A small works that makes stainless vessel shells wants one dual-head cartesian work positioner: two roller heads carry a shell, feed it over a fixed beam and set it down there for welding. Today two people do this with a hoist and mark the shells. We would build one a year. They can spend about 90,000 euros.

- Shells weigh up to 100 kg and are 250 to 480 mm across, 900 to 1500 mm long, with 3 to 5 mm walls. Bare carbon steel must not touch them.
- A shell is loaded with the rollers no more than 1.0 m above the floor. Each end must be levelled by itself and moved at least 20 mm sideways each way.
- One person must be able to turn the shell to any angle.
- A full feed or a full lift may take 12 s. The length of shell changes about once a week, and resetting for it may take five minutes.
- Under a 100 kg shell the beam may sink 1 mm at most where the shell rests.
- A raised shell must stay up when the power fails.
- The welding set's return lead has an M12 lug.
- Floor space is 4.7 x 1.1 m; the operator's panel may stand apart. A jib swings above 1.75 m. The crane lifts 2.5 t.
- The supply is 200 V three-phase, 4 kW. The bay is indoors with some grinding dust. The customer fences the machine and has a two-channel gate switch.

Our side is an ordinary special-machine works: machining, grinding, plate and sheet work, welding and assembly, with foundries, moulders, forges, platers and heat treaters nearby. It can grind long frames but has no planer mill for them.

# The design

**What the shells ask of the travels**

Two rollers of 100 mm, 190 mm apart, hold every size. With a 480 mm shell the centre lies √(290² − 95²) = 274 mm above the roller axes; with a 250 mm shell, 147 mm.

- **Lift.** With the roller axes at 1138 mm, the largest shell must sink up to 267 mm to land on the beam's blocks. The lift goes 280 mm down, which frees the rollers by at least 12 mm, and 20 mm up for levelling. At the bottom the roller tops stand at 908 mm for loading.
- **Feed.** The beam overhangs its pedestal plate by 1360 mm. A stroke of 1400 mm takes a 1500 mm shell from 107 mm clear of the tip to 67 mm from the plate.
- **Worst load.** One head may briefly take the whole shell, so each is sized for 1000 N.

**One carriage, two columns**

| Choice | Taken | Rejected, and why |
|---|---|---|
| Feed | one carriage for both heads | two carriages: a second long drive, kept in step |
| Head spacing | crank and Tr20 x 4 screw | a sixth servo: 400 mm is 100 turns, once a week |
| Turning | free rollers | driven rollers: two more axes for a hand's work |
| Bed | welded plate with ground strips | cast bed: a pattern for one machine |
| Cabinet | on the bed, behind the pedestal | behind the bed: 935 + 356 mm exceeds 1.1 m |

All but the last also serve the price.

The shell's centre lies 148.5 mm in front of the bed's middle and the front rail 150 mm, so at mid shift its weight falls between the rails. The cradle stands 275 mm ahead of the arm's root plate. A 480 mm shell clears that plane by 35 mm, or by 10 mm with the shift fully back.

**Force for each axis**

| Axis | Needed | Given |
|---|---|---|
| Feed | about 800 kg x 0.5 m/s² = 400 N, plus seals | 2.4 N m x 5 x 2π / 0.020 m x 0.85 = 3200 N |
| Lift | (58 + 100 − 50) kg x 9.81 = 1060 N | 1.27 N m x 2 x 2π / 0.005 m x 0.87, about 2750 N |
| Shift | under 158 kg x 0.5 m/s² = 79 N, plus seals | 0.64 N m x 2π / 0.005 m x 0.9 = 720 N |

The moving masses are estimates.

The feed screw is 32 x 20, with about 2.87 m between its bearings. At 150 mm/s it turns at 450 rpm; it would whirl near 620 rpm. A lead of 10 mm would need 900 rpm, so the lead stays at 20. The 5:1 gearhead cuts the inertia that the motor sees by 25. A paired angular-contact bearing fixes the motor end, and the tail bearing floats.

**Keeping a raised shell up**

The lift motor could raise the head unaided. A 50 kg counterweight on two leaf chains still earns its place: an empty head of about 58 kg is nearly balanced, and the screw's worst load falls from 1550 to 1060 N. The motor has a spring-applied brake. A second, of 4 N m, sits on the screw in case the belt breaks. Even without the chains the load turns the screw with at most 1550 N x 0.005 m / 2π = 1.2 N m.

The brakes hold only the screw. With a ball nut alone, worn-out balls could drop an end of the shell by up to 305 mm, beside whoever turns it. So a bronze catch nut, 20 mm long, sits under each lift's ball nut on the same six screws. It comes with the ball screw. Its thread runs clear in the ball track, with 0.5 mm of play, and bears the slide if the balls give way. Even if only 0.5 mm of its thread's depth bears, four turns see 1550 / (4 x π x 25 x 0.5) = 10 MPa.

**Arm, slide and beam**

With the shift forward, the load hangs 404 mm from the lift screw that bears it. Block rows 170 mm apart take 1000 x 404 / 170 = 2.4 kN, or 1.2 kN a block, on long size 25 blocks. At the front of the arm's bridge, two cheeks 11.5 x 78 mm see 1000 N x 258 mm / 23,300 mm³ = 11 MPa.

The beam is a 75 x 125 x 9 tube. With all 1000 N on the outer block, 1298 mm out, it bends by F·a³/3EI = 0.6 mm. Its underside is at 1219.5 mm; the rollers reach 1213 mm at the upper stop and still pass beneath.

Beam and blocks are stainless. The rollers have urethane tyres, which spare the shell and keep weld current out of the bearings. The return lead bolts to the beam's tail.

**Straight seats without a planer mill**

The bed is stress-relieved and straightened to 1.5 mm. Rail strips are then levelled within 0.2 mm and stitch-welded, which bows the bed by about 0.15 mm. Grinding 0.5 mm cleans up both errors. The rear rail is pushed against ground lugs; the front one is tightened behind the running carriage.

| Pieces | Material | Process at one a year |
|---|---|---|
| Bed, carriage, columns, arms, pedestal | S235 | laser-cut or sawn, welded, seats ground |
| Covers, boxes, cabinet's outer sheets | DC01 | laser-cut, mostly bent |
| Nut brackets, roller and sheave cheeks, shift housings | S235 | milled from blocks |
| Bearing housings, pillars, hubs, shafts | C45 | turned, fits ground where needed |
| Counterweight rods | hardened shaft steel | sawn from ground shafting |
| Beam and its blocks | stainless 304 | sawn; blocks milled |
| Tyres | cast urethane (listed as TPU), 90 Shore A | turned from tube |
| Floor pads | cast iron | milled |

Nothing needs a mould or a pattern. Rails, screws, bearings, motors, gearhead, belts, chains and controls are bought.

**Cables that move**

Four cable chains serve the carriage, the spacing slide and the two lifts. The thickest cable is 8 mm, and the tightest chain bends at 75 mm, over nine diameters. Motor cables run unbroken from their amplifiers. Hoses feed each lift nut and the upper lift blocks from a manifold on the column; the other points have nipples.

**Order of assembly and service**

1. Level the bed on its eight jack screws, lay the rails and run the carriage on.
2. Fit the feed screw; let both end plates settle on the nut's line, then dowel them.
3. Fit the spacing slide. Build each column complete on the bench, then align, bolt and dowel it.
4. Fit cable chains, pedestal, beam, cabinet and panel. Prove the brakes before a trial shell.

Side windows in the columns open on screws and dowels of their bases. Weight stops hold the counterweights while their chains are off.

**Check against the brief**

| Target | Verdict |
|---|---|
| 100 kg, 250 to 480 mm, 900 to 1500 mm | met: rollers and lift suit both diameters, the arm sees 11 MPa where S235 yields at 235, and the blocks span 847 mm of the shortest shell's 900 |
| No bare carbon steel on the shell | met: urethane and 304 |
| Loading at 1.0 m | met: 908 mm |
| Ends levelled singly, 20 mm sideways | met: separate lifts, 25 mm each way |
| One person turns the shell | to be tested |
| Feed and lift in 12 s | met: 9.3 s and 10 s, plus ramps |
| Reset in five minutes | met at one turn a second: under two |
| Sinks 1 mm at most | 0.6 mm in the beam; joints to be tested |
| Stays up without power | brakes sized for it; to be tested |
| M12 return lead | met: M12 bolt on the beam's tail |
| 4.7 x 1.1 m, under 1.75 m | met: 4.21 x 0.94 m with the cabinet shut (its open door makes that 1.28 m, so room behind must be asked of the buyer); 1.56 m at the raised chain guides, 1.67 m over the largest shell |
| 2.5 t | about 2.05 t, estimated; to be weighed |
| 200 V, 4 kW | met at rated load: motors give 1.95 kW, controls take about 0.1 kW, which leaves 1.95 kW for losses |
| Gate switch | met: joins the stop circuit |
| 90,000 euros | not costed: the parts list must be priced before release; crank, free rollers, single feed drive and welded frames serve it |

Weak spots:

- Screws and rails lie open. The blocks have seals, but grinding dust will shorten the screws' life, and the machine depends on its fence. The feed and lift screws still need bellows, which aren't in the model yet. On the lifts the catch nuts bear the slides if the balls give way; a lift whose catch nut has borne needs a new screw and nuts.
- The shift has no brake and relies on its servo. An open gate cuts that servo's power, so a push on the shell may move the head. This stays open until the shift motors have brakes. Such motors are longer, and only 3 mm is free behind the present ones, so the arms must be redrawn to take them and brake cores added to their cables.
- The rollers pass under the beam with only 6.5 mm to spare at the upper stop.
- The largest shell may be released by only 12 mm.
- The beam blocks' upper edges are drawn sharp and may mark the shell's bore; they must be rounded before the trial shell.

design.py (build123d, millimetres) builds the pieces and their assembly, and ends with product, the parts list, where each made piece names the folder of its shop programs. Part 1 of 5:

FILE: design.py
"""Dual-head cartesian work positioner: two roller heads carry a shell and feed it over a fixed beam."""
import math

from build123d import *


# ---------------------------------------------------------------- ways and patterns
RIGHT, LEFT, BACK, FRONT, UP, DOWN = (1, 0, 0), (-1, 0, 0), (0, 1, 0), (0, -1, 0), (0, 0, 1), (0, 0, -1)
BOTH = (-1, 1)
CUT = Mode.SUBTRACT


def row(count, pitch, middle=0):
    return [middle + pitch * (k - (count - 1) / 2) for k in range(count)]


def cross(us, vs):
    return [(u, v) for u in us for v in vs]


def four(du, dv, u=0, v=0):
    return cross(row(2, du, u), row(2, dv, v))


def bolt_circle(d, angles=(45, 135, 225, 315), u=0, v=0):
    return [(u + d / 2 * math.cos(math.radians(a)), v + d / 2 * math.sin(math.radians(a))) for a in angles]


def shifted(points, du=0, dv=0):
    return [(u + du, v + dv) for u, v in points]


def mirrored(half):
    """A whole outline from its right half."""
    return half + [(-u, v) for u, v in reversed(half)]


class Sizes:
    def __init__(self, **sizes):
        self.__dict__.update(sizes)


# ---------------------------------------------------------------- standard and catalogue sizes
PITCH = {4: 0.7, 5: 0.8, 6: 1, 8: 1.25, 10: 1.5, 12: 1.75, 16: 2, 24: 3}
CLEAR = {4: 4.5, 5: 5.5, 6: 6.6, 8: 9, 10: 11, 12: 13.5, 16: 17.5}
HEAD = {4: 7, 5: 8.5, 6: 10, 8: 13, 10: 16, 12: 18, 16: 24}
KEY_AF = {4: 3, 5: 4, 6: 5, 8: 6, 10: 8, 12: 10, 16: 14}
LEAD_IN = 0.5
GROUND = 0.5  # comes off each ground face
T20, T25, GROUND_T = 20 - GROUND, 25 - GROUND, 20 - 2 * GROUND
DOWEL_D, DOWEL_L, DOWEL_TIGHT = 10, 30, 9.98  # the holes are reamed through both pieces, once these are aligned and screwed
KEYS = {25: (8, 7, 28, 4), 20: (6, 6, 16, 3.5), 14: (5, 5, 16, 3)}  # DIN 6885 A by shaft: width, height, length, sunk
KEY_BACK, WASHER_T = 9, {6: 1.6, 8: 1.6, 10: 2}  # KEY_BACK: from the end of a motor's shaft

# Profile rail guides to ISO 12090, sizes 30, 25, 25 long and 15
G30 = Sizes(w=28, h=26, pitch=80, m=8, grip=14, top=42, wide=58, long=98, across=72, along=52, flange=16, flange_w=90)
G25 = Sizes(w=23, h=22, pitch=60, m=6, grip=13, top=40, wide=48, long=84, across=35, along=35, flange=0)
G25L = Sizes(**{**vars(G25), "long": 104, "along": 50})
G15 = Sizes(w=15, h=15, pitch=60, m=4, grip=9.7, top=28, wide=34, long=61, across=26, along=26, flange=0)
NIPPLE_D, NIPPLE_L, NUT_NIPPLE_ANGLE = 6, 10, 157.5  # on every guide block and ball nut
# Servo flanges 80 and 60 square
M750 = Sizes(side=80, long=112, spigot=70, circle=90, shaft=19, out=40, m=6)
M400 = Sizes(side=60, long=135, spigot=50, circle=70, shaft=14, out=30, m=5)
M200 = Sizes(**{**vars(M400), "long": 77})
MOTOR_FLANGE, PLUGS_X = 8, row(2, 14)
CONDUIT_D, MAINS_D, CORE_D, WIRE_D, HOSE_D = 32, 16, 4.5, 3, 4  # CORE_D: a single core of 4 mm2, WIRE_D: of 1.5 mm2, or a sensor's lead
# Screened chain cables to each column, in the order in which they lie; none rolls at less than 9 diameters
LEADS = {"lift encoder": 6, "column sensors": 6, "lift power": 8, "earth": 5, "shift power": 6, "head sensors": 6, "shift encoder": 6}
LANES = dict(zip(LEADS, row(len(LEADS), 8)))  # from a chain's middle
HEAD_LEADS, HOSE_LANES, X_LAYERS = list(LEADS)[-3:], list(LANES.values())[:3], {"A": -5, "B": 5}
PLANETARY = Sizes(motor=M750, long=95, spigot=60, circle=70, shaft=20, out=40, m=6, ratio=5)
# Ball nuts to DIN 69051 form B
X_NUT = Sizes(d=32, lead=20, body=50, flange=80, flats=62, t=12, long=88, circle=65, m=8)
Z_NUT = Sizes(d=25, lead=5, body=40, flange=62, flats=48, t=10, long=48, circle=51, m=6)
Y_NUT = Sizes(d=16, lead=5, body=28, flange=48, flats=40, t=10, long=42, circle=38, m=5)
NUT_ANGLES = (-45, 0, 45, 135, 180, 225)
CATCH_L = 20  # four turns, under each lift's ball nut
# Bearings to ISO 15: bore, outside, width
BEARINGS = {"6205": (25, 52, 15), "6004": (20, 42, 12), "6002": (15, 32, 9), "6001": (12, 28, 8),
            "7205": (25, 52, 30), "7204": (20, 47, 28), "7001": (12, 28, 16)}
X_UNIT = Sizes(bearing="7205", d=96, long=36, spigot=62, throat=44, circle=76, m=8)
Z_UNIT = Sizes(bearing="7204", d=84, long=34, spigot=54, throat=40, circle=68, m=6)
Y_UNIT = Sizes(bearing="7001", d=54, throat=24, circle=40, m=4)
SPIGOT_L, RETAINER_T = 5, 6
RETAINER_LIP, NIP = 3, 0.5  # a retainer's lip squeezes a pair's outer rings while NIP is left under its flange
BRAKE_L, BRAKE_Z = 22, Z_UNIT.long + RETAINER_LIP + RETAINER_T  # on the lift screw
PULLEYS = {20: (30.7, 14, 5), 40: (62.5, 14, 5)}  # by teeth: diameter over them, bore, pitch
PULLEY_L, BELT_W, BELT_T = 21, 15, 2
SENSOR_D, SENSOR_PITCH, SENSOR_L, SENSOR_GAP = 8, 1, 30, 1  # IEC 60947-5-2 barrels, M8 x 1
SENSOR_PLUG, TRUNK_PLUG = Sizes(m=8, d=10, long=25, high=13), Sizes(m=12, d=15, long=45)  # IEC 61076-2: M8 angled, M12 straight
BOX, BOX_HOLES, BOX_SOCKETS, SOCKET_L = (30, 100, 18), cross([0], row(2, 72)), row(3, 20), 8  # sensor distributors
BUFFER_L, X_BUFFER_L = 20, 75
CHAIN_W, CHAIN_H, CHAIN_R, X_CHAIN_R, CHAIN_LINK, CHAIN_FOOT = 75, 35, 75, 100, 28, 50  # cable chains
CHAIN_OUT, X_CHAIN_OUT = CHAIN_R + CHAIN_H / 2, X_CHAIN_R + CHAIN_H / 2
CHAIN_HOLES = (24, 44)  # along and across a foot

X_STROKE, Z_STROKE, Y_STROKE, U_RANGE = (-1300, 100), (-280, 20), (-25, 25), (-390, 10)  # strokes end at the limit sensors
X_RANGE, Z_RANGE, Y_RANGE = ((a - over, b + over) for (a, b), over in ((X_STROKE, 10), (Z_STROKE, 5), (Y_STROKE, 3)))  # on to the stops
HOME = 50  # from the lower limit

# ---------------------------------------------------------------- bed, about its middle
BED_L, BED_W, BED_TOP, BED_T, BED_WALL, BED_DEEP = 3800, 800, 300, 20, 15, 220
BED_X, BED_IN = BED_L / 2, BED_W - 2 * BED_WALL
BED_UNDER = BED_TOP - BED_T
FEET_X, TABS_X, TAB_L, TAB_H = row(4, 1210), row(7, 605), 165, 20
POCKET, POCKET_FLOOR, JACK_IN, JACK_L = 100, 80, 40, 150
PIPES_X, PIPE_Z, PIPE_D, PIPE_WALL, PLUG_D = (-1340, -800, 800, 1340), 200, 70, 7, 55
BED_RIBS_X = [s * x for s in BOTH for x in (150, 450, 1050, 1550)]
FLOOR_PAD, PAD_SEAT = (100, 130, 30), 8
X_RAIL_L, X_RAIL_N, X_RAIL_X, X_RAILS_Y = 2760, 35, 510, row(2, 300)
X_STRIP = (2780, 80)
LUG, RAIL_LUGS = (60, 12 - GROUND, 4), row(9, 4 * G30.pitch, X_RAIL_X)  # datums for the rear rail and for the blocks
X_SEAT, X_AXIS_Z = BED_TOP + T20, 355
END_PLATE_W, TAIL_TOP, DRIVE_TOP = 420, 80, 60  # above the screw; the spacing crank passes 30 over the drive plate
TAIL_X, TAIL_T, DRIVE_T, DRIVE_PROUD = -925, 25, 25, 5  # TAIL_X: the plate's inner face
DRIVE_X = BED_L + DRIVE_PROUD + DRIVE_T
X_FLOAT, Z_FLOAT = 2, 1  # of the screws' far bearings, each way
TAIL_BLOCK, TAIL_GAP = (40, 240, 30), 2  # the gap and wide holes let the plate follow the screw
TAIL_HOLES, TAIL_DOWELS = (cross(ys, [-39]) for ys in ((-90, -50, 50, 90), row(2, 140)))
DRIVE_TAB, DRIVE_HOLES, DRIVE_DOWELS = (115, -160), four(180, 45, 0, -118), cross(row(2, 110), [-118])
X_BUFFER_AT = [(105, 36)]
PILLAR_D, PILLAR_L, PILLAR_SPIGOT, PILLARS = 25, 122, 16, four(150, 72)
X_COVER, X_COVER_TOP = (375, 230, 132), 57
X_COVER_HOLES = row(2, 80)
BED_EARTH, X_LEADS = (-1600, 200), (9, 7)
BED_PORT, RIB_PORTS, RIB_PORT_D, RUN_Z, END_PORT_Z, END_PORT_D = (-1500, 240), row(3, 240), 120, 140, 240, 36  # cable ways
BED_PORT_D, PORT_LEADS, PORT_WIRES = 80, cross(row(2, 20), [-12]), cross(row(3, 10), [18])
X_TRAY_L, X_TRAY_X, TRAY_W, TRAY_T, TRAY_LIP = 2700, 400, 125, 3, 45  # tray and chain lie below the lifting pipes' mouths

# ---------------------------------------------------------------- carriage, about its middle
CAR_X, CAR_L, CAR_W, DECK = 2990, 1260, 570, 480
CAR_WALL, SKIRT_Z, SKIRT_TAB_Z, SKIRT_TABS = 15, 350, 322, row(3, 445)
DECK_UNDER, BEARER_Z, BEARER_W = DECK - T25, X_SEAT + G30.top, 120
DECK_HOLES = cross(row(2, 16, -18) + row(2, 16, 45), (-180, -90, 135))  # spare, for fixtures
X_LIMITS = [CAR_X - BED_X + s * (SKIRT_TABS[-1] + TAB_L / 2) + end for s, end in zip(BOTH, X_STROKE)]
X_SENSORS = cross((X_LIMITS[0], X_LIMITS[0] + HOME, X_LIMITS[1]), [(CAR_W - CAR_WALL) / 2])  # under the rear skirt's tabs
X_BLOCKS_X, CAR_RIBS_X = row(2, 890), (-445, -150, 150, 445)
X_BRACKET_X, X_BRACKET_T, X_BRACKET_HALF, X_WING_T = 560, 50, 130, 25
X_BRACKET_HOLES, X_BRACKET_DOWELS = four(32, 236), cross([0], row(2, 208))
GREASE_TUBE_L = CAR_L / 2 - X_BLOCKS_X[1] - G30.long / 2  # from each block to the carriage's end
COLUMN_A_X, COLUMN_B_X, COLUMN_Y = -473, 447, 230  # the lift screws
SADDLE_L, SADDLE_T = 290, GROUND_T
U_RAILS_Y, U_BLOCKS_X, U_RAIL_L, U_RAIL_N = (-30, 250), row(2, 174), 680, 11
U_AXIS_Y, U_AXIS_H, U_LEAD = 125, 25, 4
U_ENDS = [COLUMN_B_X + s * SADDLE_L / 2 + end for s, end in zip(BOTH, U_RANGE)]
U_MIDDLE, U_SPAN = sum(U_ENDS) / 2, U_ENDS[1] - U_ENDS[0]
U_BAR, U_BAR_HOLES = (25, 320, 50), (-140, -60, 60, 140)
U_NUT_HOLES = four(30, 44)
CLAMP, CLAMP_Y, CLAMP_SLIT, CLAMP_HINGE, SLIT_R, LEVER_Y = (52, 44), -2, 2, 4, 62.5, -20
SLIT_Y = CLAMP_Y + CLAMP[0] / 2 - CLAMP_HINGE - SLIT_R
CLAMP_T, CLAMP_HOLES, COUNTER_L, CRANK_OUT, CRANK_R = 20, cross((-10, 14), [-16]), 45, 150, 50
JUNCTION, JUNCTION_X, JUNCTION_Z = (320, 200, 123), -30, 355  # the cables pass through it unbroken
JUNCTION_HOLES, LID_HOLES, LID_HOLE_DOWN = cross(row(2, 240), [50]), row(2, 160), 10
X_CHAIN_Y, X_LOOP_X, X_CHAIN_RUNS = 445, 3570, (1330, 470)  # from the loop to the fixed and the moving end
U_CHAIN_Y, U_LOOP_X, U_CHAIN_RUNS, U_TRAY_Z = 358, 3630, (430, 5), 435
U_TRAY_L, U_TRAY_X = 500, 400
X_TRAY_Z, JUNCTION_Y = JUNCTION_Z - 2 * X_CHAIN_OUT, (CAR_W + JUNCTION[1]) / 2
TRUNK_SLOT, TRUNK_SLOT_AT = (110, 80, 15), [(20, X_CHAIN_Y - JUNCTION_Y - 14)]
FEED_SLOT, FEED_SLOT_AT = (66, 22, 8), [(U_CHAIN_Y - JUNCTION_Y, U_TRAY_Z + CHAIN_H / 2 - JUNCTION_Z)]

# ---------------------------------------------------------------- column, from the lift screw's axis on top of the shelf
SHELF_Z, SHELF_T, SHELF_W, SHELF_SLOT = 660, GROUND_T, 130, 34
DROP_A = SHELF_Z - DECK - T20  # from the shelf down to the base plate
DROP_B = DROP_A - G25.top - SADDLE_T
BASE_W, BASE_Y = 270, (-265, 90)
BASE_HOLES = [(-90, -238), (0, -238), (90, -238), (-90, -110), (90, -110), (0, -130)]
BASE_DOWELS = cross(row(2, 180), [-175])
POST, POST_WALL, POST_R, POST_TOP = (50, 100), 5, 7, 566
Z_SEAT_Y, Z_RAILS_X, Z_RAIL_L, Z_RAIL_N, Z_STRIP_W, Z_STRIP_T = -25, row(2, 170), 590, 10, 30, 16 - GROUND
POST_X, POST_Y = (SHELF_W + POST[0]) / 2, Z_SEAT_Y + Z_STRIP_T + POST[1] / 2
Z_RAIL_Z, COLUMN_HALF = 315, POST_X + POST[0] / 2
SIDE_RIB_T, SIDE_RIB_TOP, SIDE_RIB_HOLES = 15, 300, cross((25, 65), [-10])
ACCESS_COVER, ACCESS_WINDOW, ACCESS_AT, ACCESS_HOLES = (150, 100), (110, 60), (-128, -35), four(136, 86)
INNER_RIB_T = 12
WEB_Y, WEB_T = 50, 10
COLUMN_BOX_Z, BRAKE_PORT_X = 450, 46
CAP_T, NECK, NECK_Y = 12, (170, 70, 100 - GROUND), 54
CROWN_T, CROWN_HOLES = 20, four(110, 40, 0, NECK_Y)
CROWN_Z = POST_TOP + CAP_T + NECK[2] + CROWN_T
LOW_BUFFERS, HIGH_BUFFERS = cross(row(2, 70), [-75]), cross(row(2, 84), [29])
GUARD, GUARD_Y, GUARD_HOLES, GUARD_SPACER = (84, 192, 40), -55, cross(row(2, 62), [10]), 30  # from the lift motor
LIFT_PLATE, LIFT_PLATE_Y = (126, 110), 17
LIFT_MOTOR_Y, LIFT_PLATE_T, LIFT_PLATE_HOLES, LIFT_PULLEY_Z = 101, 10, four(100, 40, 0, 35), -35  # in front of the weight's way
ROD_D, RODS_X, ROD_L, BUSH_D, BUSH_T, BUSH_HOLES = 16, row(2, 210), CROWN_Z - CROWN_T, 22, 4, row(2, 40)
WEIGHT, WEIGHT_Y, OVERRUN = (280, 100, 235), 190, 15  # the weight is free for OVERRUN past each end of the lift, whose buffers give 9 at most
WEIGHT_Z = ROD_L + Z_RANGE[0] - OVERRUN - WEIGHT[2] - BUSH_T - 5
STOP_D, STOP_WALL, STOP_L = 30, 6, WEIGHT_Z - BUSH_T - Z_RANGE[1] - OVERRUN - BUFFER_L
LINK, LINK_PIN, FALL_LINKS, TAIL_LINKS = 9.525, 3.3, 15, 3  # leaf chain LL0644
CHAINS_X, CHAIN_FRONT_Y, ANCHOR_H = row(2, 80), -33, 24
SHEAVE_TREAD, LINK_H = 48, 8  # the tread is five pitches across, as ISO 4347 asks
SHEAVE_R = (SHEAVE_TREAD + LINK_H) / 2
SHEAVES_Y, SHEAVE_H = (CHAIN_FRONT_Y + SHEAVE_R, WEIGHT_Y - SHEAVE_R), 30
SHEAVE_JOURNAL = 12.01  # ground
CROWN_Y, SHEAVE_SPAN = sum(SHEAVES_Y) / 2, SHEAVES_Y[1] - SHEAVES_Y[0]
TOP_COVER, COVER_T, TOP_COVER_HOLES = (165, 255, 67), 1.5, cross(row(3, 90), [9])
CROWN_CHEEK, CROWN_CHEEK_HOLES = (15, 230, 50), row(2, 100)
CROWN_CHEEK_X = TOP_COVER[0] / 2 - COVER_T - CROWN_CHEEK[0]
Z_CHAIN_X, Z_LOOP_Y, Z_LOOP_Z, Z_CHAIN_END = 215, 135, 670, 190
U_ANGLE, U_ANGLE_Y = (60, 5), (5, 170)
SIDE_STRIP_Z, SIDE_STRIP_HOLES, GREASE_Z, GREASE_BLOCK = 465, row(5, 40), 330, (76, 22, 12)

# ---------------------------------------------------------------- slide, from its rear face at the shift screw's height
SLIDE_Y, SLIDE_Z, SLIDE_W, SLIDE_T = Z_SEAT_Y - G25.top, 343, 224, GROUND_T
SLIDE_LOW, SLIDE_HIGH = BUFFER_L - Z_RANGE[0] - SLIDE_Z, 229
Z_BLOCKS_Z = (17, 187)
Z_BLOCK_HOLES = [p for x, z in cross(Z_RAILS_X, Z_BLOCKS_Z) for p in four(G25L.across, G25L.along, x, z)]
Z_BRACKET_T, Z_BRACKET_BACK, Z_BRACKET_HOLES = 40, 40, four(48, 20, 0, 20)
Z_BRACKET_Z = POST_TOP - BUFFER_L - Z_RANGE[1] - Z_BRACKET_T - SLIDE_Z
Z_LIMITS = (SLIDE_Z + Z_BRACKET_Z + Z_STROKE[0], SLIDE_Z + Z_BRACKET_Z + Z_BRACKET_T + Z_STROKE[1])
Z_SENSORS = list(zip(row(3, -6, -42), (Z_LIMITS[0], Z_LIMITS[0] + HOME, Z_LIMITS[1])))  # in the web, behind the nut bracket
FALL_Z = SLIDE_Z + Z_BRACKET_Z + Z_BRACKET_T + ANCHOR_H  # the chain's first pin, above the shelf
CHAIN_LINKS = round((2 * (CROWN_Z + SHEAVE_H) - FALL_Z - WEIGHT_Z - WEIGHT[2] - ANCHOR_H + SHEAVE_SPAN + math.pi * SHEAVE_R) / LINK)
ROOT_W, ROOT_T, ROOT_HOLES = 110, T20, cross(row(2, 80), (92, 148, 204))
CABLE_NOTCH = (44, 50, 6, [(0, -40)])  # in the lower edge of slide and root plate
CLEAT, CLEAT_Z, CLEAT_HOLES, CLEAT_LANES = (48, 14, 12), 25, cross(row(2, 36), [0]), row(3, 8)
CHAIN_ARM_T, CHAIN_ARM_HOLES, GUIDE = 15, cross((53, 85), [-10]), (290, 85, 25)
Z_CHAIN_RUNS = (Z_LOOP_Z - Z_CHAIN_END, Z_LOOP_Z - SLIDE_Z - SLIDE_HIGH - CHAIN_ARM_T - CHAIN_FOOT - 5)

# ---------------------------------------------------------------- arm and head, from the root plate's face on the shift screw's axis
ARM_L, ARM_W, ARM_T, ARM_LOW, ARM_HIGH, ARM_FLOOR = 400, 100, 12, -41, 37, 10
FLOOR_SEAT, FLOOR_GAP = (72, 105, 2), 45  # the housing's milled seat, and the opening under the motor's plugs
FLANK_T = ARM_T - GROUND
BRIDGE_L, BRIDGE_Z, BRIDGE_T = 42, 66, 10
NOSE_HOLES, NOSE_TAB = four(86, 64, 0, -2), [(0, -50)]
Y_RAIL_L, Y_RAIL_N, Y_RAIL_Y, Y_RAIL_Z, Y_BLOCKS_Y = 340, 6, -218, -18, (-325, -125)
Y_HOUSING, Y_HOUSING_Y, Y_HOUSING_HOLES = (66, 85), -80, four(50, 30, 0, -37)
Y_BRACKET_Y, Y_BRACKET_T, Y_BRACKET_LOW, Y_BRACKET_HOLES = -235, 25, -24, cross(row(2, 36), [12.5])
Y_SENSORS = cross([-20], (Y_BRACKET_Y + Y_STROKE[0], Y_BRACKET_Y + Y_BRACKET_T + Y_STROKE[1]))  # in the floor, under the nut bracket
SLIDE_BOX_Y, LEAD_PORT_Y, LEAD_PORT_D, LEAD_LOOP_Y, LEAD_LOOP_R = -120, -300, 9, -350, 28
HEAD_Y, HEAD_Z, HEAD_T, HEAD_SIDE_T = (-410, -75), 44, 15, 15
HEAD_IN = ARM_W / 2 + G15.top
HEAD_HOLES = row(4, 100, sum(HEAD_Y) / 2)
Y_BLOCK_HOLES = [p for y in Y_BLOCKS_Y for p in four(G15.along, G15.across, y, Y_RAIL_Z)]
CRADLE_Y, ROLLERS_Y, ROLLER_Z, ROLLER_D, ROLLER_W, HUB_D = -275, row(2, 190), 135, 100, 38, 80
CHEEK_IN, CHEEK_T, CHEEK_R, CHEEK_FOOT, CHEEK_HOLES = 24, 15, 29, 76, row(2, 50)
ROLLER_BED_T, ROLLER_BED_W, ROLLER_BED_EARS, ROLLER_BED_HOLES = 15, 104, 150, four(126, 120)
CAP_HOLES = cross(row(2, 50), [0])
SENSOR_BLOCK, SENSOR_BLOCK_HOLES, PART_SENSOR_X, PART_SENSOR_Z = ((16, 70), 40, 20), cross([56], row(2, 22)), 28, 100
CHEEK_H = ROLLER_Z - HEAD_Z - HEAD_T - ROLLER_BED_T
ROLLER_SEAT, ROLLER_JOURNAL = 25.03, 20.01  # ground

# ---------------------------------------------------------------- pedestal and beam, about the pedestal's middle
PEDESTAL_X, PEDESTAL_Y, PEDESTAL_TOP = 465, COLUMN_Y + SLIDE_Y - SLIDE_T - ROOT_T + CRADLE_Y, 1200  # the beam lies over the cradles' middle
PEDESTAL, PEDESTAL_WALL, PEDESTAL_R, PEDESTAL_BASE = (400, 200), 12, 30, (710, 440)
PEDESTAL_HOLES, PEDESTAL_DOWELS = cross(row(4, 170), row(2, 380)), cross(row(2, 640), [0])
PEDESTAL_Z = BED_TOP + 2 * T25
PEDESTAL_H = PEDESTAL_TOP - T20 - PEDESTAL_Z
FOOT, FOOT_X = (620, 200), 85
FOOT_HOLES, FOOT_DOWELS = cross(row(5, 145), row(2, 150)), [(-255, 60), (255, -60)]
BEAM, BEAM_WALL, BEAM_R, BEAM_X, BEAM_CAP_T, BEAM_TAIL_T = (1990, 75, 125), 9, 12, 755, 5, 12
BEAM_GUSSETS_X, BEAM_BLOCKS_X = row(4, 145), (215, 938)
BEAM_BLOCK, BEAM_LIP, BEAM_BLOCK_HOLES = (124, 32), (12, 34), cross(row(2, 76), [-21])

# ---------------------------------------------------------------- cabinet, from the middle of its floor
CABINET, CABINET_X, CABINET_Y, CABINET_T = (450, 356, 655), 335, 218, 2
PLINTH, PLINTH_Y, PLINTH_T, PLINTH_LIP, PLINTH_PANEL_T = (316, 245), 20, 4, 50, 3
PLINTH_HOLES = four(CABINET[0] - 60, 240, 0, PLINTH_Y)
GLANDS_Y, GLAND_Z, GLAND_L, GLAND_D, PLINTH_GLAND_D, FITTING_BORE = (-115, -10), 90, 32, 25, 32, 26  # IEC 62444 threads
BOARD, BOARD_T = (420, 620, 25), 4
BOARD_Y = -CABINET[1] / 2 + CABINET_T + BOARD[2]
AMPLIFIERS_X = {"x": -160, **dict(zip(("lift A", "lift B", "shift A", "shift B"), row(4, 50, -25)))}
AMPLIFIER_Z, AMPLIFIER_HOLES = 535, row(2, 156)
DIN_L, SHORT_DIN_L, DUCTS_Z = 400, 120, (405, 220)
# each rail's piece, length, middle and height, with its devices: name, piece, place
GEAR = (("Short rail", SHORT_DIN_L, 140, AMPLIFIER_Z, [("fuse", "Control breaker", 108), ("supply", "Power supply", 150)]),
        ("Cabinet rail", DIN_L, 0, 315, [("plc", "PLC", -88), ("safety", "Safety relay", 26), ("brakes A", "Brake relay", 56), ("brakes B", "Brake relay", 74), ("strip", "Terminal strip", 133)]),
        ("Cabinet rail", DIN_L, 0, 125, [("breaker", "Breaker", -143), ("filter", "Mains filter", -79), ("first", "Contactor", -30), ("second", "Contactor", 17),
                                         ("x", "Branch breaker", 64), ("lift", "Branch breaker", 111), ("shift", "Shift breaker", 158)]))
DIN_HOLES = [p for _, length, x, z, _ in GEAR for p in cross(row(2, length - 20, x), [z])]
DUCT_HOLES = row(2, DIN_L - 20)
DEVICES = {"Control breaker": (18, 85, 70, 2), "Power supply": (50, 110, 110), "PLC": (180, 90, 85, 5), "Safety relay": (35, 100, 110), "Brake relay": (16, 80, 65),
           "Breaker": (75, 100, 75, 3), "Mains filter": (50, 120, 80), "Contactor": (45, 80, 90), "Branch breaker": (45, 85, 70, 3), "Shift breaker": (45, 85, 70, 3),
           "Terminal strip": (90, 80, 45, 15)}  # width, height, depth, modules
AMPLIFIERS = ((40, 150), (60, 170))  # width and depth, to 400 W and for 750 W
ISOLATOR, ISOLATOR_AT, ISOLATOR_HOLES = (64, 60), (100, 160), four(48, 48)
FILTER, FILTER_CUT, FILTER_HOLES, FAN_DEEP = (150, 12), 125, four(136, 136), 60
FAN_AT, EXIT_AT = (70, 330), (0, 215)  # in the left wall, and from the door's middle
EARTH_BAR_AT, EARTH_BAR_HOLES, EARTH_WAYS = (-30, 45), cross(row(2, 186), [0]), row(12, 14)
DOOR_EARTH, JUNCTION_EARTH, TAG_L = (-170, -270), (20, 60), 18
EARTH_BAR_H, TOOTHED = 10, {4: 0.5, 5: 0.6}  # DIN 6798 A washers, pressed flat; each bites a spot that is masked from the paint
FRAME_T, FRAME_W, GASKET, SQUEEZE = 3, 20, (15, 6), 2
DOOR = (435, 640, 20)
FRAME_Y = CABINET[1] / 2 + FRAME_T
DOOR_Y = FRAME_Y + GASKET[1] - SQUEEZE + DOOR[2]
HINGE_AT, HINGES_Z, HINGE_D, HINGE_PIN, HINGE_L, DOOR_SWING = (-240, 192), row(2, 440, CABINET[2] / 2), 14, (8, 20), 40, 120
LOCK_AT, LOCK_TONGUE, LOCK_DEEP = (178, 0), 39, DOOR_Y - CABINET[1] / 2
PLUG_32A, PLUG_AT = 66, (200, 560)

# ---------------------------------------------------------------- panel stand, about its post
STAND_AT, STAND_TURN, PANEL_TILT = (1440, -763), 22, 20
TUBE, TUBE_WALL, TUBE_R, LEG_L = 50, 3, 5, 500
CASTER_H, CASTER_R, CASTER_PAD_T, WHEEL_D, TRAIL = 65, 222, 10, 50, 18
LEG_Z, POST_H = CASTER_H + CASTER_PAD_T + TUBE / 2, 781
HOOK_Z, HOOK_D, HOOK_L, HOOK_UP, HOOK_R = 715, 14, 150, 40, 21
PANEL, PANEL_T, FACE_T, PANEL_HOLES = (300, 200, 115), 2.5, 3, four(100, 80)
STAND_PLATE_T = 8
FACE_HOLES, LEDGE = four(283, 170), (12, 186, 6)
SCREEN, SCREEN_CUT, SCREEN_X, SCREEN_HOLES = (175, 140), (150, 115), -42, four(163, 128)
STOP_AT, DIAL_AT, SELECTOR_AT, CONTROL_D = (95, 62), (98, -50), (118, 12), 22  # IEC 60947-5-1 holes
HANDLE_D, HANDLE_SPAN, HANDLE_OUT, HANDLE_R, HANDLE_Z = 14, 150, 55, 22, 85
PANEL_GLAND, PANEL_PORT, PANEL_TERMINALS = (115, 60), (35, 50), (-88, 62)


# ================================================================ features
def spots(way, level, points=((0, 0),)):
    """Places on the face that looks along way; points give the other two coordinates."""
    k = [abs(w) for w in way].index(1)
    return [Plane((*p[:k], level, *p[k:]), x_dir=BACK if k == 0 else RIGHT, z_dir=way).location for p in points]


def block(x, y, z, mode=Mode.ADD):
    """A box; each size is a centred length or (from, to)."""
    ends = [sorted(s) if isinstance(s, (tuple, list)) else (-s / 2, s / 2) for s in (x, y, z)]
    with Locations(tuple(a for a, _ in ends)):
        Box(*(b - a for a, b in ends), align=Align.MIN, mode=mode)


def pad(sketch, way, start, end, mode=Mode.ADD):
    """Extrudes a sketch along RIGHT, BACK or UP."""
    plane = {RIGHT: Plane.YZ.offset(start), BACK: Plane.XZ.offset(-start), UP: Plane.XY.offset(start)}[way]
    extrude(plane * sketch, end - start, dir=way, mode=mode)


def outline(corners):
    """A polygon; a third number rounds that corner."""
    points = [c[:2] for c in corners]
    if sum(a[0] * b[1] - a[1] * b[0] for a, b in zip(points, points[1:] + points[:1])) < 0:
        points.reverse()
    with BuildSketch(mode=Mode.PRIVATE) as sketch:
        Polygon(*points, align=None)
        for u, v, r in (c for c in corners if len(c) == 3):
            fillet(sketch.vertices().sort_by_distance((u, v, 0))[0], r)
    return sketch.sketch


def symmetric(half):
    return outline(half + [(-c[0], *c[1:]) for c in reversed(half)])


def rounded(w, h, r, at=((0, 0),)):
    with BuildSketch(mode=Mode.PRIVATE) as sketch:
        with Locations(*at):
            RectangleRounded(w, h, r)
    return sketch.sketch


def hollow(w, h, wall, r):
    """The section of a rectangular tube."""
    with BuildSketch(mode=Mode.PRIVATE) as sketch:
        RectangleRounded(w, h, r)
        RectangleRounded(w - 2 * wall, h - 2 * wall, r - wall, mode=CUT)
    return sketch.sketch


def turned(profile, mode=Mode.ADD):
    """Revolves (diameter, z) corners about Z."""
    revolve(Plane.XZ * outline([(c[0] / 2, *c[1:]) for c in profile]), Axis.Z, mode=mode)


def stepped(start, *steps):
    """A shaft from start through (diameter, end) steps, chamfered at both ends."""
    corners, z = [], start
    for d, end in steps:
        corners += [(d, z), (d, end)]
        z = end
    first, last = steps[0][0], steps[-1][0]
    turned([(0, start), (first - 2 * LEAD_IN, start), (first, start + LEAD_IN), *corners[1:-1],
            (last, z - LEAD_IN), (last - 2 * LEAD_IN, z), (0, z)])


def boss(at, d, height):
    with Locations(*at):
        Cylinder(d / 2, height, align=(Align.CENTER, Align.CENTER, Align.MIN))


def drill(at, d, depth):
    with Locations(*at):
        Cylinder(d / 2, depth, align=(Align.CENTER, Align.CENTER, Align.MAX), mode=CUT)


def tap(at, m, depth, blind=False):
    """A thread at its major diameter; a blind one has its core hole two pitches deeper, and the drill's point."""
    drill(at, m, depth)
    if blind:
        core, deep = round(m - PITCH[m] + 0.01, 1), depth + 2 * PITCH[m]
        drill(at, core, deep)
        with Locations(*[p * Pos(0, 0, -deep) for p in at]):
            Cone(0, core / 2, 0.3 * core, align=(Align.CENTER, Align.CENTER, Align.MAX), mode=CUT)


def sunk(m):
    return m + 0.5


def counterbore(at, m, depth):
    with Locations(*at):
        CounterBoreHole(CLEAR[m] / 2, (HEAD[m] + 1) / 2, sunk(m), depth)


def seat(at, d, depth):
    """An H7 bore with its lead-in."""
    drill(at, d, depth)
    with Locations(*at):
        Cone(d / 2, d / 2 + LEAD_IN, LEAD_IN, align=(Align.CENTER, Align.CENTER, Align.MAX), mode=CUT)


def key_slot(d, z=0, mode=CUT):
    """The room of a parallel key on the +Y side of a shaft about Z."""
    width, height, length, sunk_by = KEYS[d]
    with BuildSketch(mode=Mode.PRIVATE) as slot:
        with Locations((0, z)):
            SlotOverall(length, width, rotation=90)
    pad(slot.sketch, BACK, d / 2 - sunk_by, d / 2 - sunk_by + height, mode)


def keyway_to(d):
    return d / 2 - KEYS[d][3] + KEYS[d][1] + 0.3


def keyed_bore(d, start, end):
    drill(spots(UP, end), d, end - start)
    block(KEYS[d][0], (0, keyway_to(d)), (start, end), CUT)


def on_foot(r, low, *toes):
    """A circle about the origin, with flanks that run down to two toes."""
    touch = [math.atan2(low, toe) + s * math.acos(r / math.hypot(toe, low)) for s, toe in zip(BOTH, toes)]
    with BuildSketch(mode=Mode.PRIVATE) as sketch:
        add(outline(cross(toes, [low]) + [(r * math.cos(a), r * math.sin(a)) for a in reversed(touch)]))
        Circle(r)
    return sketch.sketch


def hexagon(across):
    return outline(bolt_circle(across / math.cos(math.pi / 6), range(0, 360, 60)))


def bend_radius(t):
    return t if t < 3 else 1.25 * t


def tray(length, width, height, t, sides):
    """Sheet on z = 0 with flanges bent up on the given sides, by outside sizes."""
    out = bend_radius(t) + t
    half = {RIGHT: length / 2, LEFT: length / 2, BACK: width / 2, FRONT: width / 2}
    flat = {way: half[way] - out * (way in sides) for way in half}
    wall = {way: half[way] - (t + 0.2) * (way in sides) for way in half}
    block((-flat[LEFT], flat[RIGHT]), (-flat[FRONT], flat[BACK]), (0, t))
    for way in sides:
        sign = sum(way)
        low, high = (FRONT, BACK) if way[0] else (LEFT, RIGHT)
        with BuildSketch(mode=Mode.PRIVATE) as bend:
            with Locations((sign * flat[way], out)):
                Circle(out)
                Circle(out - t, mode=CUT)
                Rectangle(out, out, align=(Align.MIN if sign > 0 else Align.MAX, Align.MAX), mode=Mode.INTERSECT)
        pad(bend.sketch, high, -flat[low], flat[high])
        across, along = (sign * (half[way] - t), sign * half[way]), (-wall[low], wall[high])
        block(*((across, along) if way[0] else (along, across)), (out, height))


ALL_ROUND = (RIGHT, LEFT, BACK, FRONT)


def gusset(out, high, t, land=15):
    """A rib in the corner between +X and +Z."""
    with BuildPart() as piece:
        pad(outline([(0, 0), (out, 0), (out, land), (land, high), (0, high)]), BACK, -t / 2, t / 2)
    return piece.part


def plain(length, width, t):
    with BuildPart() as piece:
        block(length, width, (0, t))
    return piece.part


def foot_holes(end, across=0):
    """The screws of a cable chain's foot, whose last link ends at that place."""
    return four(*CHAIN_HOLES, end - CHAIN_FOOT / 2, across)


def tray_holes(length):
    spans = max(length // 450, 2)
    return row(spans + 1, (length - 120) / spans)


# ================================================================ bed
def make_bed_top():
    with BuildPart() as piece:
        block(BED_L, BED_W, (0, BED_T))
        drill(spots(UP, BED_T, [BED_PORT]), BED_PORT_D, BED_T)
        tap(spots(UP, BED_T, X_SENSORS), SENSOR_D, BED_T)  # M8 x 1
        tap(spots(UP, BED_T, [BED_EARTH]), 5, BED_T)
        tap(spots(UP, BED_T, shifted(PLINTH_HOLES, CABINET_X - BED_X, CABINET_Y)), 6, BED_T)
    return piece.part


def bed_side(tapped):
    """Hangs from z = 0."""
    with BuildPart() as piece:
        block(BED_L, BED_WALL, (-BED_DEEP, 0))
        for x in TABS_X:
            block(row(2, TAB_L, x), BED_WALL, (-BED_DEEP - TAB_H, -BED_DEEP))
        pad(rounded(POCKET, POCKET, 4, cross(FEET_X, [POCKET_FLOOR + POCKET / 2 - BED_UNDER])), BACK, -BED_WALL, BED_WALL, CUT)
        drill(spots(BACK, BED_WALL / 2, cross(PIPES_X, [PIPE_Z - BED_UNDER])), PLUG_D, BED_WALL)
        if tapped:
            tap(spots(BACK, BED_WALL / 2, tapped), 6, BED_WALL)
    return piece.part


def make_bed_front():
    return bed_side([])


def make_bed_back():
    return bed_side([(X_TRAY_X + x, X_TRAY_Z - 30 - BED_UNDER) for x in tray_holes(X_TRAY_L)])


def make_bed_rib():
    with BuildPart() as piece:
        block(12, BED_IN, BED_DEEP)
        drill(spots(RIGHT, 6, cross(RIB_PORTS, [0])), RIB_PORT_D, 12)
    return piece.part


def make_bed_tail_end():
    with BuildPart() as piece:
        block(BED_T, BED_IN, BED_DEEP)
    return piece.part


def make_bed_drive_end():
    """Its outer face, x = 0, stands proud of the bed."""
    middle = BED_UNDER - BED_DEEP / 2
    with BuildPart() as piece:
        block((-T25, 0), BED_IN, BED_DEEP)
        drill(spots(RIGHT, 0, [(0, END_PORT_Z - middle)]), END_PORT_D, T25)  # for the motor's cables
        tap(spots(RIGHT, 0, shifted(DRIVE_HOLES, 0, X_AXIS_Z - middle)), 12, T25)
        drill(spots(RIGHT, 0, shifted(DRIVE_DOWELS, 0, X_AXIS_Z - middle)), DOWEL_TIGHT, T25)
    return piece.part


def make_lifting_pipe():
    with BuildPart() as piece:
        Cylinder(PIPE_D / 2, BED_IN)
        Hole(PIPE_D / 2 - PIPE_WALL)
    return piece.part


def make_foot_pocket():
    with BuildPart() as piece:
        tray(POCKET + 20, BED_UNDER - POCKET_FLOOR, POCKET, 8, (RIGHT, LEFT))
    return piece.part


def make_foot_plate():
    with BuildPart() as piece:
        block(POCKET + 26, (-JACK_IN, 70), (-25, 0))
        tap(spots(UP, 0), 24, 25)
    return piece.part


def make_floor_pad():
    with BuildPart() as piece:
        pad(rounded(*FLOOR_PAD[:2], 10), UP, 0, FLOOR_PAD[2])
        drill(spots(UP, FLOOR_PAD[2]), 18.5, PAD_SEAT)  # takes the jack screw's dog point
    return piece.part


def x_strip(master):
    with BuildPart() as piece:
        block(*X_STRIP, (0, T20))
        if master:
            block(X_STRIP[0], (G30.w / 2, X_STRIP[1] / 2), (T20, T20 + GROUND))  # the datum lugs stand here
        tap(spots(UP, T20, cross(row(X_RAIL_N, G30.pitch), [0])), G30.m, 13, blind=True)  # ISO 12090 size 30 rail
    return piece.part


def make_x_master_strip():
    return x_strip(master=True)


def make_x_rail_strip():
    return x_strip(master=False)


def make_datum_lug():
    """Its face y = 0 is ground in one holding with the seat beside it."""
    with BuildPart() as piece:
        block(LUG[0], (0, LUG[1]), (0, LUG[2]))
    return piece.part


def make_pedestal_pad():
    with BuildPart() as piece:
        block(*PEDESTAL_BASE, (0, T25))
        pad(rounded(520, 280, 30), UP, 0, T25, CUT)  # relieved under the middle
        tap(spots(UP, T25, PEDESTAL_HOLES), 16, T25)
        drill(spots(UP, T25, PEDESTAL_DOWELS), DOWEL_TIGHT, T25)
    return piece.part


def make_tail_block():
    with BuildPart() as piece:
        block((-TAIL_BLOCK[0], 0), TAIL_BLOCK[1], (0, TAIL_BLOCK[2]))
        tap(spots(RIGHT, 0, shifted(TAIL_HOLES, 0, X_AXIS_Z - BED_TOP)), 10, 20, blind=True)
        drill(spots(RIGHT, 0, shifted(TAIL_DOWELS, 0, X_AXIS_Z - BED_TOP)), DOWEL_TIGHT, TAIL_BLOCK[0])
    return piece.part


def chain_tray(length, foot, jacks=()):
    """Lies upside down in use: the chain runs on the face z = 0."""
    with BuildPart() as piece:
        tray(length, TRAY_W, TRAY_LIP, TRAY_T, (BACK,))
        drill(spots(BACK, TRAY_W / 2, cross(tray_holes(length), [30])), CLEAR[6], TRAY_T)
        drill(spots(DOWN, 0, foot), CLEAR[5], TRAY_T)
        for x in jacks:
            block(row(2, POCKET, x), TRAY_W, (17, TRAY_LIP), CUT)  # lets a spanner at the jack's nut
    return piece.part


def make_x_chain_tray():
    return chain_tray(X_TRAY_L, foot_holes(X_LOOP_X - X_CHAIN_RUNS[0] - BED_X - X_TRAY_X, (BED_W + TRAY_W) / 2 - X_CHAIN_Y), [x - X_TRAY_X for x in FEET_X[1:-1]])


def make_u_chain_tray():
    return chain_tray(U_TRAY_L, foot_holes(U_LOOP_X - U_CHAIN_RUNS[0] - CAR_X - U_TRAY_X, (CAR_W + TRAY_W) / 2 - U_CHAIN_Y))


# ================================================================ X drive, about the screw's axis
def make_tail_plate():
    with BuildPart() as piece:
        block((-TAIL_T, 0), END_PLATE_W, (BED_TOP + TAIL_GAP - X_AXIS_Z, TAIL_TOP))
        drill(spots(RIGHT, 0), X_UNIT.throat, TAIL_T)
        seat(spots(RIGHT, 0), BEARINGS["6205"][1], RETAINER_LIP + BEARINGS["6205"][2] + 2 * X_FLOAT)
        tap(spots(RIGHT, 0, bolt_circle(X_UNIT.circle)), X_UNIT.m, TAIL_T)
        drill(spots(RIGHT, 0, TAIL_HOLES), CLEAR[10] + TAIL_GAP, TAIL_T)
        seat(spots(RIGHT, 0, TAIL_DOWELS), DOWEL_TIGHT, TAIL_T)
        tap(spots(RIGHT, 0, X_BUFFER_AT), 12, TAIL_T)
    return piece.part


def make_drive_plate():
    half, shoulder = END_PLATE_W / 2, BED_TOP - X_AXIS_Z
    with BuildPart() as piece:
        pad(symmetric([(half, DRIVE_TOP), (half, shoulder), (DRIVE_TAB[0], shoulder, 12), DRIVE_TAB]), RIGHT, -DRIVE_T, 0)
        drill(spots(RIGHT, 0, [(0, END_PORT_Z - X_AXIS_Z)]), END_PORT_D, DRIVE_T)
        seat(spots(RIGHT, 0), X_UNIT.spigot, DRIVE_T)
        tap(spots(RIGHT, 0, bolt_circle(X_UNIT.circle)), X_UNIT.m, DRIVE_T)
        tap(spots(RIGHT, 0, PILLARS), 10, DRIVE_T)
        seat(spots(RIGHT, 0, PILLARS), PILLAR_SPIGOT, SPIGOT_L + 1)
        tap(spots(RIGHT, 0, X_BUFFER_AT), 12, DRIVE_T)
        drill(spots(RIGHT, 0, DRIVE_HOLES), CLEAR[12], DRIVE_T)
        seat(spots(RIGHT, 0, DRIVE_DOWELS), DOWEL_TIGHT, DRIVE_T)
    return piece.part


def bearing_housing(unit):
    _, bore, width = BEARINGS[unit.bearing]
    spigot, rim, c = unit.spigot - 0.04, unit.long + RETAINER_LIP - NIP, LEAD_IN
    with BuildPart() as piece:
        turned([(unit.throat, -SPIGOT_L), (spigot - 2 * c, -SPIGOT_L), (spigot, c - SPIGOT_L), (spigot, 0), (unit.d, 0),
                (unit.d, rim - c), (unit.d - 2 * c, rim), (bore + 2 * c, rim), (bore, rim - c),
                (bore, unit.long - width), (unit.throat, unit.long - width)])
        drill(spots(UP, rim, bolt_circle(unit.circle)), CLEAR[unit.m], rim)
    return piece.part


def retainer(unit):
    """Its flange lies on z = 0, and the lip enters the bearing's seat."""
    with BuildPart() as piece:
        stepped(-RETAINER_LIP, (BEARINGS[unit.bearing][1] - 0.1, 0), (unit.d, RETAINER_T))
        drill(spots(UP, RETAINER_T), unit.throat, RETAINER_T + RETAINER_LIP)
        drill(spots(UP, RETAINER_T, bolt_circle(unit.circle)), CLEAR[unit.m], RETAINER_T)
    return piece.part


def make_x_bearing_housing():
    return bearing_housing(X_UNIT)


def make_x_retainer():
    return retainer(X_UNIT)


def sleeve(d, bore, length):
    with BuildPart() as piece:
        stepped(0, (d, length))
        drill(spots(UP, length), bore, length)
    return piece.part


def make_pillar():
    """One spigot is pressed into the drive plate; the other centres the gearhead plate."""
    with BuildPart() as piece:
        stepped(-SPIGOT_L, (PILLAR_SPIGOT + 0.04, 0), (PILLAR_D, PILLAR_L), (PILLAR_SPIGOT - 0.05, PILLAR_L + SPIGOT_L))
        drill(spots(UP, PILLAR_L + SPIGOT_L), CLEAR[10], PILLAR_L + 2 * SPIGOT_L)
    return piece.part


def make_gearhead_plate():
    half = X_COVER[1] / 2 - COVER_T
    with BuildPart() as piece:
        block((0, 15), 2 * half, 2 * X_COVER_TOP - 10)
        seat(spots(RIGHT, 15), PLANETARY.spigot, 15)
        drill(spots(RIGHT, 15, bolt_circle(PLANETARY.circle)), CLEAR[PLANETARY.m], 15)
        drill(spots(RIGHT, 15, PILLARS), CLEAR[10], 15)
        seat(spots(LEFT, 0, PILLARS), PILLAR_SPIGOT, SPIGOT_L + 1)
        for way in (FRONT, BACK):
            tap(spots(way, way[1] * half, cross([7.5], X_COVER_HOLES)), 4, 10, blind=True)
    return piece.part


def make_x_motor_cover():
    """Lies upside down in use."""
    length, width, height = X_COVER
    holes = [(PILLAR_L + 7.5 - length / 2 - 1, X_COVER_TOP + z) for z in X_COVER_HOLES]
    with BuildPart() as piece:
        tray(length, width, height, COVER_T, (RIGHT, BACK, FRONT))
        drill(spots(BACK, width / 2, holes), CLEAR[4], width)
        pad(rounded(8, 80, 3, cross(row(7, 20), [height / 2])), RIGHT, length / 2 - 5, length / 2, CUT)  # vents
    return piece.part


# ================================================================ carriage
def make_deck():
    with BuildPart() as piece:
        block(CAR_L, CAR_W, (-T25, 0))
        tap(spots(UP, 0, shifted(BASE_HOLES, COLUMN_A_X, COLUMN_Y)), 12, T25)
        drill(spots(UP, 0, shifted(BASE_DOWELS, COLUMN_A_X, COLUMN_Y)), DOWEL_TIGHT, T25)
        tap(spots(UP, 0, cross(row(U_RAIL_N, G25.pitch, U_MIDDLE), U_RAILS_Y)), G25.m, 15, blind=True)  # ISO 12090 size 25 rails
        tap(spots(UP, 0, shifted(cross(row(2, U_SPAN + U_BAR[0]), U_BAR_HOLES), U_MIDDLE, U_AXIS_Y)), 8, T25)
        tap(spots(UP, 0, DECK_HOLES), 6, 12, blind=True)
    return piece.part


def skirt(tapped):
    """Hangs from z = 0."""
    with BuildPart() as piece:
        block(CAR_L, CAR_WALL, (SKIRT_Z - DECK_UNDER, 0))
        for x in SKIRT_TABS:
            block(row(2, TAB_L, x), CAR_WALL, (SKIRT_TAB_Z - DECK_UNDER, 0))
        if tapped:
            tap(spots(BACK, CAR_WALL / 2, shifted(tapped, 0, -DECK_UNDER)), 6, CAR_WALL)
    return piece.part


def make_front_skirt():
    return skirt([])


def make_rear_skirt():
    return skirt(shifted(JUNCTION_HOLES, JUNCTION_X, JUNCTION_Z) + [(U_TRAY_X + x, U_TRAY_Z - 30) for x in tray_holes(U_TRAY_L)])


def cross_plate(low, notches=()):
    """Hangs from z = 0, arched over the screw."""
    deep, arch, half = low - DECK_UNDER, X_AXIS_Z + 48 - DECK_UNDER, CAR_W / 2 - CAR_WALL
    with BuildPart() as piece:
        pad(symmetric([(half, 0), (half, deep), (52, deep), (52, arch, 15)]), RIGHT, -CAR_WALL / 2, CAR_WALL / 2)
        for y in notches:
            block(CAR_WALL, row(2, 16, y), (deep, BEARER_Z - DECK_UNDER), CUT)  # passes a block's grease tube
    return piece.part


def make_carriage_end():
    return cross_plate(SKIRT_Z + 5, X_RAILS_Y)


def make_carriage_rib():
    return cross_plate(BEARER_Z + T20)


def make_bearer():
    """The rear one; the blocks lie on z = 0."""
    length, ends = CAR_L - 2 * CAR_WALL, row(2, 2 * X_BRACKET_X)
    with BuildPart() as piece:
        block(length, BEARER_W, (0, T20))
        block(length, (G30.flange_w / 2, BEARER_W / 2), (-GROUND, 0))  # the datum lugs stand here
        tap(spots(DOWN, 0, [p for x in X_BLOCKS_X for p in four(G30.along, G30.across, x)]), G30.m, T20)  # size 30 flanged blocks
        for x in ends:  # one end takes the nut bracket
            tap(spots(DOWN, 0, shifted(X_BRACKET_HOLES[1::2], x, -X_RAILS_Y[1])), 8, T20)
            drill(spots(DOWN, 0, shifted(X_BRACKET_DOWELS[1:], x, -X_RAILS_Y[1])), DOWEL_TIGHT, T20)
    return piece.part


def make_x_nut_bracket():
    """A bridge under the bearers, on the same ground faces as the blocks."""
    top, face = BEARER_Z - X_AXIS_Z, X_BRACKET_T / 2
    low = top - X_WING_T
    with BuildPart() as piece:
        pad(symmetric([(44, 40, 10), (44, top, 11), (X_BRACKET_HALF, top), (X_BRACKET_HALF, low), (44, low, 10.5), (44, -40, 10)]), RIGHT, -face, face)
        seat(spots(RIGHT, face), X_NUT.body, X_BRACKET_T)
        tap(spots(RIGHT, face, bolt_circle(X_NUT.circle, NUT_ANGLES)), X_NUT.m, 16, blind=True)
        drill(spots(DOWN, low, X_BRACKET_HOLES), CLEAR[8], X_WING_T)
        seat(spots(DOWN, low, X_BRACKET_DOWELS), DOWEL_TIGHT, X_WING_T)
    return piece.part


def saddle_holes():
    """The blocks' screws from column B's lift screw: the row that stands in front of the column, and the sunk ones."""
    holes = [p for x, y in cross(U_BLOCKS_X, U_RAILS_Y) for p in four(G25.along, G25.across, x, y - COLUMN_Y)]
    return [p for p in holes if p[1] < BASE_Y[0]], [p for p in holes if p[1] > BASE_Y[0]] + shifted(U_NUT_HOLES, 0, U_AXIS_Y - COLUMN_Y)

def make_saddle():
    proud, hidden = saddle_holes()
    with BuildPart() as piece:
        block(SADDLE_L, (BASE_Y[0] - 25, BASE_Y[1]), (-SADDLE_T, 0))
        drill(spots(UP, 0, proud), CLEAR[6], SADDLE_T)
        counterbore(spots(UP, 0, hidden), 6, SADDLE_T)
        tap(spots(UP, 0, BASE_HOLES), 12, SADDLE_T)
        drill(spots(UP, 0, BASE_DOWELS), DOWEL_TIGHT, SADDLE_T)
    return piece.part


def make_end_bar():
    """Its inner face is x = 0, on the spacing screw's axis."""
    t, length, height = U_BAR
    with BuildPart() as piece:
        block((0, t), length, (-U_AXIS_H, height - U_AXIS_H))
        drill(spots(LEFT, 0), 24, t)
        seat(spots(LEFT, 0), *BEARINGS["6002"][1:])
        tap(spots(RIGHT, t, CLAMP_HOLES), 5, 14, blind=True)
        drill(spots(UP, height - U_AXIS_H, cross([t / 2], U_BAR_HOLES)), CLEAR[8], height)
    return piece.part


def make_shaft_clamp():
    """The lever screw draws the slit shut on the spacing screw's journal; only the lower jaw is screwed on"""
    lever = spots(UP, CLAMP[1] / 2, [(CLAMP_T / 2, LEVER_Y)])
    with BuildPart() as piece:
        pad(rounded(*CLAMP, 4, [(CLAMP_Y, 0)]), RIGHT, 0, CLAMP_T)
        seat(spots(RIGHT, CLAMP_T), 14, CLAMP_T)
        drill(spots(RIGHT, CLAMP_T, CLAMP_HOLES), CLEAR[5], CLAMP_T)
        tap(lever, 6, CLAMP[1])
        drill(lever, CLEAR[6], CLAMP[1] / 2)
        drill(spots(UP, CLAMP_SLIT / 2, [(CLAMP_T / 2, SLIT_Y)]), 2 * SLIT_R, CLAMP_SLIT)
    return piece.part


def make_junction_box():
    length, width, height = JUNCTION
    with BuildPart() as piece:
        tray(length, width, height, 2, ALL_ROUND)
        drill(spots(FRONT, -width / 2, JUNCTION_HOLES), CLEAR[6], 2)
        drill(spots(DOWN, 0, foot_holes(X_LOOP_X - X_CHAIN_RUNS[1] - CAR_X - JUNCTION_X, X_CHAIN_Y - JUNCTION_Y)), CLEAR[5], 2)
        pad(rounded(*TRUNK_SLOT, TRUNK_SLOT_AT), UP, 0, 2, CUT)
        pad(rounded(*FEED_SLOT, FEED_SLOT_AT), RIGHT, -length / 2, length / 2, CUT)
        for s in BOTH:
            block((s * length / 2, s * (length / 2 - 2)), width, (height - 2, height), CUT)  # clears the lid's bends, so that it lies on the long walls
        drill(spots(BACK, width / 2, [JUNCTION_EARTH]), CLEAR[5], 2)
        drill(spots(RIGHT, length / 2, cross(LID_HOLES, [height - LID_HOLE_DOWN])), CLEAR[4], length)
    return piece.part


def make_junction_lid():
    """Lies upside down in use."""
    length = JUNCTION[0] + 4
    with BuildPart() as piece:
        tray(length, JUNCTION[1], 22, 2, (RIGHT, LEFT))
        block(length, row(2, FEED_SLOT[0] + 10, JUNCTION_Y - U_CHAIN_Y), (13, 22), CUT)  # clears the grommets
        drill(spots(RIGHT, length / 2, cross(LID_HOLES, [LID_HOLE_DOWN + 2])), CLEAR[4], length)
    return piece.part


# ================================================================ column
def make_column_base():
    with BuildPart() as piece:
        block(BASE_W, BASE_Y, (-T20, 0))
        drill(spots(UP, 0, BASE_HOLES), CLEAR[12], T20)
        seat(spots(UP, 0, BASE_DOWELS), DOWEL_TIGHT, T20)
    return piece.part


def post(drop):
    with BuildPart() as piece:
        pad(hollow(*POST, POST_WALL, POST_R), UP, -drop, POST_TOP)
        tap(spots(RIGHT, POST[0] / 2, [(-20, SIDE_STRIP_Z + z) for z in SIDE_STRIP_HOLES] + cross(row(2, 60), [GREASE_Z])), 4, POST_WALL)
    return piece.part


def make_post_a():
    return post(DROP_A)


def make_post_b():
    return post(DROP_B)


def side_rib(drop):
    front, rear = BASE_Y[0], BASE_Y[1] - 8
    with BuildPart() as piece:
        pad(outline([(front, -drop), (rear, -drop), (rear, SIDE_RIB_TOP), (-40, SIDE_RIB_TOP), (front, -30)]), RIGHT, -SIDE_RIB_T / 2, SIDE_RIB_T / 2)
        tap(spots(RIGHT, SIDE_RIB_T / 2, SIDE_RIB_HOLES), 6, SIDE_RIB_T)
        pad(rounded(*ACCESS_WINDOW, 15, [ACCESS_AT]), RIGHT, -SIDE_RIB_T, SIDE_RIB_T, CUT)
        tap(spots(RIGHT, SIDE_RIB_T / 2, shifted(ACCESS_HOLES, *ACCESS_AT)), 4, SIDE_RIB_T)
    return piece.part


def make_side_rib_a():
    return side_rib(DROP_A)


def make_side_rib_b():
    return side_rib(DROP_B)


def make_access_cover():
    with BuildPart() as piece:
        pad(rounded(*ACCESS_COVER, 3), UP, 0, COVER_T)
        drill(spots(DOWN, 0, ACCESS_HOLES), CLEAR[4], COVER_T)
    return piece.part


def inner_rib(drop):
    front, rear = BASE_Y[0], POST_Y - POST[1] / 2
    with BuildPart() as piece:
        pad(outline([(front, -drop), (rear, -drop), (rear, -SHELF_T), (front + 45, -SHELF_T), (front, -75)]), RIGHT, -INNER_RIB_T / 2, INNER_RIB_T / 2)
    return piece.part


def make_inner_rib_a():
    return inner_rib(DROP_A)


def make_inner_rib_b():
    return inner_rib(DROP_B)


def eared(half, front):
    """A plate with two ears at the back for the counterweight's rods."""
    tip = RODS_X[1] + 20
    return symmetric([(half, front), (half, WEIGHT_Y - 20, 8), (tip, WEIGHT_Y - 20, 5), (tip, WEIGHT_Y + 20, 5)])


def make_shelf():
    with BuildPart() as piece:
        pad(eared(SHELF_W / 2, -95), UP, -SHELF_T, 0)
        drill(spots(UP, 0), Z_UNIT.spigot + 0.5, SHELF_T)  # room to align the screw with the rails
        block(SHELF_SLOT, (-95, 0), (-SHELF_T, 0), CUT)  # the screw comes in from the front
        pad(rounded(M400.side + 6, M400.side + 10, 4, [(0, LIFT_MOTOR_Y)]), UP, -SHELF_T, 0, CUT)
        tap(spots(UP, 0, bolt_circle(Z_UNIT.circle) + LOW_BUFFERS + shifted(LIFT_PLATE_HOLES, 0, LIFT_MOTOR_Y)), 6, SHELF_T)
        drill(spots(UP, 0, cross(RODS_X, [WEIGHT_Y])), CLEAR[8], SHELF_T)
    return piece.part


def make_column_web():
    with BuildPart() as piece:
        block(SHELF_W, (0, WEB_T), (0, POST_TOP))
        tap(spots(BACK, WEB_T, Z_SENSORS), SENSOR_D, WEB_T)  # M8 x 1
        drill(spots(BACK, WEB_T, [(BRAKE_PORT_X, BRAKE_Z + BRAKE_L / 2)]), 14, WEB_T)  # passes the screw brake's lead
        tap(spots(BACK, WEB_T, shifted(BOX_HOLES, 0, COLUMN_BOX_Z)), 4, WEB_T)
    return piece.part


def make_lift_rail_strip():
    with BuildPart() as piece:
        block(Z_STRIP_W, (0, Z_STRIP_T), Z_RAIL_L)
        tap(spots(FRONT, 0, cross([0], row(Z_RAIL_N, G25.pitch))), G25.m, 9, blind=True)  # ISO 12090 size 25 rail
    return piece.part


def make_column_cap():
    front, rear = row(2, POST[1], POST_Y)
    with BuildPart() as piece:
        pad(symmetric([(COLUMN_HALF, rear), (COLUMN_HALF, front), (58, front), (58, 17, 6)]), UP, 0, CAP_T)
        tap(spots(UP, CAP_T, HIGH_BUFFERS), 6, CAP_T)
        drill(spots(UP, CAP_T, cross(row(2, 200), [POST_Y])), CLEAR[4], CAP_T)  # vents the posts
    return piece.part


def make_column_neck():
    with BuildPart() as piece:
        block(*NECK[:2], (0, NECK[2]))
        tap(spots(UP, NECK[2], shifted(CROWN_HOLES, 0, -NECK_Y)), 8, 18, blind=True)
    return piece.part


def make_side_strip():
    with BuildPart() as piece:
        pad(rounded(40, 200, 2), RIGHT, 0, 3)
        drill(spots(RIGHT, 3, cross([0], SIDE_STRIP_HOLES)), CLEAR[4], 3)
    return piece.part


def make_lift_bearing_housing():
    return bearing_housing(Z_UNIT)


def make_lift_retainer():
    return retainer(Z_UNIT)


def make_lift_spacer():
    return sleeve(27, 20.1, 28)
